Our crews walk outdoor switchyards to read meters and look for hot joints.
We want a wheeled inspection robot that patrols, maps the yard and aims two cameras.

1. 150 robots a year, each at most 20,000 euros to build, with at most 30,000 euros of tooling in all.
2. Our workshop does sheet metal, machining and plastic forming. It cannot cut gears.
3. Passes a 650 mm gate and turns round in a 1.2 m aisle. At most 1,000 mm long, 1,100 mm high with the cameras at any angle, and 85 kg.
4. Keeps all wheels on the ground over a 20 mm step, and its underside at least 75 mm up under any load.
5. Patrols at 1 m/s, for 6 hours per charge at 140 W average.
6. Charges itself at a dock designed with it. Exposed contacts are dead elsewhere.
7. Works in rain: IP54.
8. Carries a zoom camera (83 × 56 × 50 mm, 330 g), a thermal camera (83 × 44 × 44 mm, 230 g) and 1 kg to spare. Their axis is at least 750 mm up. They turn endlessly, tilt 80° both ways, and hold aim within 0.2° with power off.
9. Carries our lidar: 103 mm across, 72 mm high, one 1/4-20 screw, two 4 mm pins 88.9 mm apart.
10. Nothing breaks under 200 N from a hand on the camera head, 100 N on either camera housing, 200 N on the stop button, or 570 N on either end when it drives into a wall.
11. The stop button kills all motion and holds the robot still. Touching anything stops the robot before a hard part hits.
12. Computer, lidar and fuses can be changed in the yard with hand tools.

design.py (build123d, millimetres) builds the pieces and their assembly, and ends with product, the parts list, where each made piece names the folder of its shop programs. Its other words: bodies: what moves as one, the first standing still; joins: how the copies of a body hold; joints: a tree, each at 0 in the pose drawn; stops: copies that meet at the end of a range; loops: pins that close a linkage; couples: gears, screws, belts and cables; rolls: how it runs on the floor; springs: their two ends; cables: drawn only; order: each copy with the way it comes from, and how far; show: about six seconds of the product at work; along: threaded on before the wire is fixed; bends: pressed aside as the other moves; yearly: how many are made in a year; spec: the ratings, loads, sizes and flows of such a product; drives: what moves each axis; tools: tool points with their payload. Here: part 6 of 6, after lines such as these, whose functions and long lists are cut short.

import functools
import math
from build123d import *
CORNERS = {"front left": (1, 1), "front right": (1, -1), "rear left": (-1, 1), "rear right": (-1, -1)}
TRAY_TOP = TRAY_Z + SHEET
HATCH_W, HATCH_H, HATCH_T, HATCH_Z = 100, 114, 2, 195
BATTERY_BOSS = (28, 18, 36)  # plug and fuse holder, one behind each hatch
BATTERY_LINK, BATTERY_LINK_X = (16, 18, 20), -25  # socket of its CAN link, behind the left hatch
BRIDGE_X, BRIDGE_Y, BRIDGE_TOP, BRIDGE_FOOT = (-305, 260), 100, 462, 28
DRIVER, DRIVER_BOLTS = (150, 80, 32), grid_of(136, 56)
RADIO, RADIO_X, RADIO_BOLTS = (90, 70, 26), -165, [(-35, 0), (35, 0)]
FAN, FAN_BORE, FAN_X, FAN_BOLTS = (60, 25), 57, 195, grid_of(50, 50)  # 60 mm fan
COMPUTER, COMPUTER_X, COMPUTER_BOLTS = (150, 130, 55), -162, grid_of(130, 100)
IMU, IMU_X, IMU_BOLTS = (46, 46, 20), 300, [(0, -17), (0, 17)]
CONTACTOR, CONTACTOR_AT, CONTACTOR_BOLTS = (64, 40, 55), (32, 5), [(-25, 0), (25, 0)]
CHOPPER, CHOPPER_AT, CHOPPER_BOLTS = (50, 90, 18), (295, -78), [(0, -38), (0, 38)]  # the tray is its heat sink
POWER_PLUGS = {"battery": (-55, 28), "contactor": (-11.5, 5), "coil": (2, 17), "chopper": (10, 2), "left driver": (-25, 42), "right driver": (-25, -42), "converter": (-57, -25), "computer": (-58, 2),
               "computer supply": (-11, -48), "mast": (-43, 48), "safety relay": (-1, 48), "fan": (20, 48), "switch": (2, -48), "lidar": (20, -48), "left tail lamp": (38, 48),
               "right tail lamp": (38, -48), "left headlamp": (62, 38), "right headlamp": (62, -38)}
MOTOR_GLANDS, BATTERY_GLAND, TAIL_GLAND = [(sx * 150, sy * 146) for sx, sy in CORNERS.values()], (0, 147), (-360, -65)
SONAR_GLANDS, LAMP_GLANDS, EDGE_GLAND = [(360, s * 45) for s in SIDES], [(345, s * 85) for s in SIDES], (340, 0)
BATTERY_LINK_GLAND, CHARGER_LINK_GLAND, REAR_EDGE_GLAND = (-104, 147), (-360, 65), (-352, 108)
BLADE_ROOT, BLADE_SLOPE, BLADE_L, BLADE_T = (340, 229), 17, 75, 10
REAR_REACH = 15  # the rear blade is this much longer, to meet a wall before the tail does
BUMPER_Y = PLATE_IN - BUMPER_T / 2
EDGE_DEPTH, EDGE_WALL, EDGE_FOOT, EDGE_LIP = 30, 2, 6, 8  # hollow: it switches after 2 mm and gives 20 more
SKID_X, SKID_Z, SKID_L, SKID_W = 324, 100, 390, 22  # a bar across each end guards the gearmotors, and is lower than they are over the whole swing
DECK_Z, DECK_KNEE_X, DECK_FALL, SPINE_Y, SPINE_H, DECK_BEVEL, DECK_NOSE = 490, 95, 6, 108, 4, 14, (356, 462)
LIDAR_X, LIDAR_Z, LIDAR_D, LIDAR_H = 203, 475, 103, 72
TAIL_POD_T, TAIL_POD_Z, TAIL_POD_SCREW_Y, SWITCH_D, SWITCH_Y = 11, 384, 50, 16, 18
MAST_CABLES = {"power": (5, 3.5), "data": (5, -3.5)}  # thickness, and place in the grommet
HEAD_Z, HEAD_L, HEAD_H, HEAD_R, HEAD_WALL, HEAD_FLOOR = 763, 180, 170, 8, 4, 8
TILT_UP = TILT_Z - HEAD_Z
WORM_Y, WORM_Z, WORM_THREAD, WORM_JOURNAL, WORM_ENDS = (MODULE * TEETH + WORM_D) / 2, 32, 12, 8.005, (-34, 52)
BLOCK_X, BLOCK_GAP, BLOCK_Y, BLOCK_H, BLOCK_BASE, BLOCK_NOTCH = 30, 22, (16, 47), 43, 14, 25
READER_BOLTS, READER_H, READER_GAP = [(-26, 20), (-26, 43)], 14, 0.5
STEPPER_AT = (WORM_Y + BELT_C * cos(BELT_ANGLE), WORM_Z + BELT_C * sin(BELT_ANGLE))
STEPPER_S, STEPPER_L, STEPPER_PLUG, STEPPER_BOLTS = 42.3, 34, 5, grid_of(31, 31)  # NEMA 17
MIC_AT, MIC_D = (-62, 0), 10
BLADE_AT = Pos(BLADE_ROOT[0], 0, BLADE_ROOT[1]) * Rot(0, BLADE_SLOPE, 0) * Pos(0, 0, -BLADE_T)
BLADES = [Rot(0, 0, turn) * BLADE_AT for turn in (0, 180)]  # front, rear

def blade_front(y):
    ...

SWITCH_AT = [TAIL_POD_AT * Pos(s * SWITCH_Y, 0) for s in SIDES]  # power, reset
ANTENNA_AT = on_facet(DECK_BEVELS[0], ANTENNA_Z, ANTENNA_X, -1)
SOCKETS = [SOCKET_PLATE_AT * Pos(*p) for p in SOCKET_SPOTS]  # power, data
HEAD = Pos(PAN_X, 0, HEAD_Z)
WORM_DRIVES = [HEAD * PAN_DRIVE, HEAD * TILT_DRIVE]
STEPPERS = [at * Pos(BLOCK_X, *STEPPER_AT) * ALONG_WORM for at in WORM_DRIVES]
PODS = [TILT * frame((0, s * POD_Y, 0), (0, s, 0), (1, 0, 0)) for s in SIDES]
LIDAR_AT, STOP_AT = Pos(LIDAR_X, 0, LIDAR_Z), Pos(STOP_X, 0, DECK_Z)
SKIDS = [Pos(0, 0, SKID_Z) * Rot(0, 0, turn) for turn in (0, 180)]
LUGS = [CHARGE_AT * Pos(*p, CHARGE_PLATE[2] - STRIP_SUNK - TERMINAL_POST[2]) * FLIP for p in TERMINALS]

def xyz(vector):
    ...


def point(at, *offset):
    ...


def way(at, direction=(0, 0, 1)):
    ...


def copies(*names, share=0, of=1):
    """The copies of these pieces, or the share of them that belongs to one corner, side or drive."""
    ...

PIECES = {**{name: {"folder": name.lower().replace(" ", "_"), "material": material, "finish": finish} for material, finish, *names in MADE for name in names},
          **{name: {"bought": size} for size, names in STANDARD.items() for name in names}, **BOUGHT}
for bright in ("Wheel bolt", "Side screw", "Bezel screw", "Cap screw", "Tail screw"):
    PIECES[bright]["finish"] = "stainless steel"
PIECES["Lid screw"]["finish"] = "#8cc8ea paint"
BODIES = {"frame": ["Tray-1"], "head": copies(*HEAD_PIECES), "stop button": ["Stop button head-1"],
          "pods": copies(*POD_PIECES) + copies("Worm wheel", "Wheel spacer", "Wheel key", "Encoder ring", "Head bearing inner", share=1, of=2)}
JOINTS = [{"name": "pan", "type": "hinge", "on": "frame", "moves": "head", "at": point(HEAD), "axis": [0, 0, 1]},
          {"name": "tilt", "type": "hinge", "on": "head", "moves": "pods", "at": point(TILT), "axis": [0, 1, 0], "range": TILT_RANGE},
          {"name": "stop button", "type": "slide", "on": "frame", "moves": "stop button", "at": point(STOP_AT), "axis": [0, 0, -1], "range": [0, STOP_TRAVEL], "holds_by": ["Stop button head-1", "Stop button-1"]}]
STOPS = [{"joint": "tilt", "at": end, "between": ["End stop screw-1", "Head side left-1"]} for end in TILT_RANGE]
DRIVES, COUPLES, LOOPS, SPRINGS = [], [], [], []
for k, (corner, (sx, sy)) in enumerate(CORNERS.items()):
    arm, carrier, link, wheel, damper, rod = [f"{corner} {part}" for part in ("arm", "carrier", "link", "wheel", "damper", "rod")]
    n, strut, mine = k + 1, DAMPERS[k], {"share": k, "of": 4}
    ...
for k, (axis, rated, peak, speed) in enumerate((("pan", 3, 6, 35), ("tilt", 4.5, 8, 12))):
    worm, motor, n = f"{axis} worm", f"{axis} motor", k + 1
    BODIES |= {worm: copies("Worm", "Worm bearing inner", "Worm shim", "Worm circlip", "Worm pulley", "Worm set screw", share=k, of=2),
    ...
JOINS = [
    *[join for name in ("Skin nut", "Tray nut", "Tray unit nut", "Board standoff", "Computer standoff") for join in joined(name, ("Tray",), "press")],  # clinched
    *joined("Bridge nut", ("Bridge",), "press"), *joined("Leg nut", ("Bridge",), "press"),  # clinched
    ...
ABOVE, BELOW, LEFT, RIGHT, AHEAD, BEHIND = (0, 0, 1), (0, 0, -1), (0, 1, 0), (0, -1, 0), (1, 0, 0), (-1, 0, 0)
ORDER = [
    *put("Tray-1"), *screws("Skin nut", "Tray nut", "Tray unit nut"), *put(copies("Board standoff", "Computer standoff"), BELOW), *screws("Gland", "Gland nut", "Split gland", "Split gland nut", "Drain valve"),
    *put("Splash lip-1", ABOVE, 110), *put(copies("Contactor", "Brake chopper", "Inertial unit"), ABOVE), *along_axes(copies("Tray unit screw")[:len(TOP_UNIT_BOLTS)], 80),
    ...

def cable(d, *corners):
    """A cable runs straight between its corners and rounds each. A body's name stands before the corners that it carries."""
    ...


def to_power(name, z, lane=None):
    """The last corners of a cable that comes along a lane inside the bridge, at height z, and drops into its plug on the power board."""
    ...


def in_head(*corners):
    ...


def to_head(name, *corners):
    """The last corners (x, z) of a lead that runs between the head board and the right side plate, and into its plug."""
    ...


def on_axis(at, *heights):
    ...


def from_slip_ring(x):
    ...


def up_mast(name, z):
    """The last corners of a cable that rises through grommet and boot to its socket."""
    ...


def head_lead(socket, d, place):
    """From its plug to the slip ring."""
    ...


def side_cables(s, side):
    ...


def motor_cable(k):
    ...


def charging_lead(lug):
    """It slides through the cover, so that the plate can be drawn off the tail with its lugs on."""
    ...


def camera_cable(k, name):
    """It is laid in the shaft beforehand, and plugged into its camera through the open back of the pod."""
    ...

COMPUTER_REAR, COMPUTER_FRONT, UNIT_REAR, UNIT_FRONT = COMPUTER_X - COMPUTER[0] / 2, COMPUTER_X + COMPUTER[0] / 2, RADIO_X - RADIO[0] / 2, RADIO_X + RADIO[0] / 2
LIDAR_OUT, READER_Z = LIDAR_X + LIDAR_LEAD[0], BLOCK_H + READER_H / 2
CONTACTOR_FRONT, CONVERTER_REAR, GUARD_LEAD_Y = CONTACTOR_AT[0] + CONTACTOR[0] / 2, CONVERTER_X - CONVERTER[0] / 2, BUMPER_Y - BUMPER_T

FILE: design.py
# 48 V, 20 A (42 A for seconds): battery (fuse behind the right hatch, plug behind the left) - 2 x 6 mm2 - power board (30 A fuse; timed and fused pre-charge) - DC contactor
#   - 2 x 4 mm2 to each of two servo drivers - four gearmotors, each by one hybrid cable for windings, brake and encoder. The brake chopper holds this rail under 57 V.
# 48 V, 5 A: power board (own fuse) - converter, whose charge controller also takes the three charging strips and keeps them dead until docked. The power switch wakes the rails.
# 24 V, 10 A: converter - power board, with a fuse for each branch: 3 A computer (which feeds the radio, the inertial unit and four ultrasonic sensors); 1 A head logic;
#   2 A head motors, through both contacts of the safety relay. The two head branches go up the mast, through its 4-pin plug and the slip ring.
# 12 V, 1.7 A from a 3 A regulator: power board - lidar, safety relay, contactor coil, fan, headlamps and tail lamps.
# Head board: motor branch - two stepper drivers - pan and tilt motors; logic branch - 12 V for both cameras, through the tilt shaft, and 5 V for both encoders and the microphone.
# Stop: the button opens the safety relay, which takes the enable from both servo drivers, so that the spring brakes close, drops the contactor and cuts the head motors' 24 V.
#   All six drives stay dead until the button is released and the reset button on the tail is pressed; computer and cameras stay on.
# Bumpers: at each end, the edges on blade and motor guard lie in series in a circuit of their own in the safety relay, on the drivers' forward-inhibit or reverse-inhibit inputs:
#   they brake at full torque, and can only drive the other way, at 0.3 m/s at most, until both are free again. Reversing is always limited to 0.3 m/s.
#   The upper edges lead the whole nose by 22 mm and the tail by 23. The 20 mm of overtravel cover the 16 mm stop from 0.3 m/s, to which lidar and ultrasonic sensors slow the robot within a metre of anything.
# Without power, a lever on each gearmotor latches its brake open, and the robot is pushed.
# Charge gauge: the battery's BMS counts the charge at its own shunt, to 3% from each full charge, and sends it with cell volts and temperature over CAN.
#   The computer turns for the dock by that count, and the charge controller takes its limits from the BMS.
# Data: CAN from the computer to both drivers, and a second bus to battery and charge controller; serial to the power board; state of both circuits from the safety relay;
#   Ethernet to lidar and radio; Ethernet and RS-485 through the mast's 12-pin plug and the slip ring to the head; coaxial from the radio to the antenna.
# Service: the computer lifts out through the rear lid; the lidar on its shelf, then any fuse or the power board, through the front one. The leads of lidar,
#   stop button and antenna have a loop of 400 mm to spare, which is not drawn
# Each lead ends in a keyed plug. The thick leads pass their split glands with it; the thin ones' crimped contacts click into their housings after threading.
# Plugs on boards and cable ties are not drawn
CABLES = [
    cable(10, (*BATTERY_GLAND, HATCH_Z + BATTERY_BOSS[2] / 2), (*BATTERY_GLAND, 405), (102, BATTERY_GLAND[1], 405), (102, 75, 405), *to_power("battery", 405)),
    cable(10, (CONTACTOR_FRONT, CONTACTOR_AT[1], 390), *to_power("contactor", 390)),
    cable(3, (CONTACTOR_FRONT, POWER_PLUGS["coil"][1], 378), *to_power("coil", 378)),
    cable(5, (*CHOPPER_AT, TRAY_TOP + CHOPPER[2]), (*CHOPPER_AT, 408), (245, 2, 408), *to_power("chopper", 408)),
    *[motor_cable(k) for k in range(4)], *side_cables(1, "left"), *side_cables(-1, "right"),
    cable(8, (CONVERTER_REAR, TAIL_GLAND[1], 305), (*TAIL_GLAND, 305), (*TAIL_GLAND, 415), (-260, -78, 415), (60, -78, 415), *to_power("converter", 415)),
    cable(5, (COMPUTER_FRONT, -60, 380), (155, -60, 380), *to_power("computer supply", 380)),
    cable(MAST_CABLES["power"][0], *to_power("mast", 385)[::-1], (156, 14, 432), *up_mast("power", 432)),
    cable(MAST_CABLES["data"][0], (COMPUTER_FRONT, 0, 395), *up_mast("data", 395)),
    *[head_lead(socket, *lead) for socket, lead in zip(SOCKETS, MAST_CABLES.values())], *map(charging_lead, LUGS),
    cable(4, (BATTERY_LINK_X, BATTERY_LINK_GLAND[1], HATCH_Z + BATTERY_LINK[2] / 2), (BATTERY_LINK_X, BATTERY_LINK_GLAND[1], 250), (*BATTERY_LINK_GLAND, 310), (*BATTERY_LINK_GLAND, 413),
          (BATTERY_LINK_GLAND[0], 82, 413), (-150, 82, 385), (-150, COMPUTER[1] / 2, 385)),
    cable(4, (CONVERTER_REAR, CHARGER_LINK_GLAND[1], 305), (*CHARGER_LINK_GLAND, 305), (*CHARGER_LINK_GLAND, 381), (-290, 55, 381), (COMPUTER_REAR, 55, 381)),
    cable(3, *on_axis(SWITCH_AT[0], TAIL_POD_T - 28, -40), (-330, -SWITCH_Y, 402), (-270, -88, 402), *to_power("switch", 402, -88)),
    cable(3, *on_axis(SWITCH_AT[1], TAIL_POD_T - 28, -40), (-335, SWITCH_Y, 418), (-335, 113, 418), (UNIT_REAR, 113, 418)),
    cable(3.5, (LIDAR_OUT, -2, LIDAR_Z), (LIDAR_OUT, -2, 430), *to_power("lidar", 380)),
    cable(3.5, (LIDAR_OUT, 2, LIDAR_Z), (LIDAR_OUT, 2, 435), (75, -22, 435), (75, -22, 388), (COMPUTER_FRONT, -22, 388)),
    cable(4, (COMPUTER_FRONT, -30, 372), (70, -30, 372), *to_power("computer", 372)),
    cable(3, (IMU_X - 14, IMU[1] / 2, 356), (IMU_X - 14, 80, 356), (-120, 80, 356), (-120, COMPUTER[1] / 2, 356)),
    cable(4, (-104, -COMPUTER[1] / 2, 389), (-104, -113, 389), (UNIT_FRONT, -113, 389)),
    cable(3, (-104, COMPUTER[1] / 2, 385), (-104, 110, 385), (UNIT_FRONT, 110, 385)),
    cable(3, *on_axis(ANTENNA_AT, -14, -45), (-245, -113, 430), (UNIT_REAR, -113, 430)),
    cable(4, *on_axis(STOP_AT, -42, -60), (-322, 20, DECK_Z - 60), (-322, 113, DECK_Z - 60), (UNIT_REAR, 113, DECK_Z - 60)),
    cable(3.5, point(BLADE_AT, BLADE_L, 0, -3.7), point(BLADE_AT, -18, 0, -3.7), (*EDGE_GLAND, 300), (*EDGE_GLAND, 402), (280, 175, 402), (-185, 175, 402), (-185, BRIDGE_Y + RADIO[2], 402)),
    cable(3.5, *[point(BLADES[1], x, -REAR_EDGE_GLAND[1], -3.7) for x in (BLADE_L + REAR_REACH, -18)], (*REAR_EDGE_GLAND, 300), (*REAR_EDGE_GLAND, 395), (UNIT_REAR, REAR_EDGE_GLAND[1], 395)),
    *[cable(3.5, point(skid, SKID_X, GUARD_LEAD_Y, BLADE_T + EDGE_WALL), *[point(blade, x, GUARD_LEAD_Y, -3.7) for x in (-12, BLADE_L + reach)])
      for skid, blade, reach in zip(SKIDS, BLADES, (0, REAR_REACH))],
    cable(4.5, (UNIT_FRONT, 118, 402), (-100, 118, 402), (-100, 80, 402), (60, 80, 380), *to_power("safety relay", 380, 80)),
    cable(3, (UNIT_FRONT, 112, 434), (-DRIVER[0] / 2, 112, 434)),
    cable(3, (UNIT_FRONT, 112, 424), (-98, 112, 424), (-98, 72, 424), (-45, 72, 424), (-45, -72, 424), (-98, -72, 424), (-98, -112, 424), (-DRIVER[0] / 2, -112, 424)),
    cable(2.5, (FAN_X - FAN[0] / 2, 113, 390), (110, 113, 390), (110, 72, 390), *to_power("fan", 390, 72)),
    cable(3, "head", *from_slip_ring(1.7), *to_head("ring power", (-8, 70))),
    cable(3, "head", *from_slip_ring(-1.7), *to_head("ring bus", (-16, 75))),
    cable(3, "head", *on_axis(STEPPERS[0], -STEPPER_L - STEPPER_PLUG, -50), *in_head((STEPPER_AT[0], 20, 158)), *to_head("pan motor", (30, 158))),
    cable(3, "head", *on_axis(STEPPERS[1], -STEPPER_L - STEPPER_PLUG, -95), *to_head("tilt motor", (-76, 38))),
    cable(3, "head", point(WORM_DRIVES[0], -BLOCK_X, WORM_Y, READER_Z), *in_head((WORM_Y, 44, HEAD_FLOOR + READER_Z), (-39, 44, 38)), *to_head("pan encoder", (-39, 38))),
    cable(3, "head", point(WORM_DRIVES[1], READER_BOLTS[0][0], BLOCK_Y[1], READER_Z), point(WORM_DRIVES[1], READER_BOLTS[0][0], 83, READER_Z), *to_head("tilt encoder", (-83, 92))),
    cable(2.5, "head", *in_head((*MIC_AT, 14), (*MIC_AT, 35), (-82, 18, 60), (-82, 18, 137)), *to_head("microphone", (-83, 137))),
    camera_cable(0, "thermal camera"), camera_cable(1, "zoom camera"),
]

LOADS = [{"on": "Bumper blade-1", "newtons": 570, "way": xyz(BEHIND), "at": point(BLADE_AT, *blade_front(BUMPER_Y), BLADE_T / 2)},
         {"on": "Rear blade-1", "newtons": 570, "way": xyz(AHEAD), "at": point(BLADES[1] * Pos(REAR_REACH, 0), *blade_front(BUMPER_Y), BLADE_T / 2)},
         *[{"on": f"Motor guard-{k + 1}", "newtons": 570, "way": way(at, BEHIND), "at": point(at, SKID_X, 0, BLADE_T / 2)} for k, at in enumerate(SKIDS)],
         {"on": "Head body-1", "newtons": 200, "way": xyz(BEHIND), "at": point(HEAD, HEAD_L / 2, 0, TILT_UP)},  # a hand
         {"on": "Stop button-1", "newtons": 200, "way": xyz(BELOW), "at": point(STOP_AT)}]

product = {
    "name": "Substation inspection robot",
    "yearly": 150,
    "pieces": PIECES,
    "bodies": BODIES,
    "joins": JOINS,
    "joints": JOINTS,
    "stops": STOPS,
    "loops": LOOPS,
    "couples": COUPLES,
    "springs": SPRINGS,
    "bends": [list(pair) for pair in zip(copies("Bump stop"), copies("Damper body"))],
    "drives": DRIVES,
    "tools": [{"on": "Pod tube-2", "at": point(PODS[1]), "payload_kg": 1}],
    "rolls": {"along": [1, 0, 0], "wheels": [[f"{corner} wheel", f"Tyre-{k + 1}"] for k, corner in enumerate(CORNERS)]},
    "cables": CABLES,
    "order": ORDER,
    "show": [{"move": {"roll": 700}, "seconds": 2}, {"move": {"pan": -80, "tilt": -45}, "seconds": 1.5}, {"move": {"pan": 110, "tilt": 50}, "seconds": 2}, {"move": {"roll": 0, "pan": 0, "tilt": 0}, "seconds": 2}],
    "spec": {"size": [893, 550, 933], "grams": 66500, "volts": 48, "watts": 140, "run_hours": 6, "ip": 54, "loads": LOADS},
}
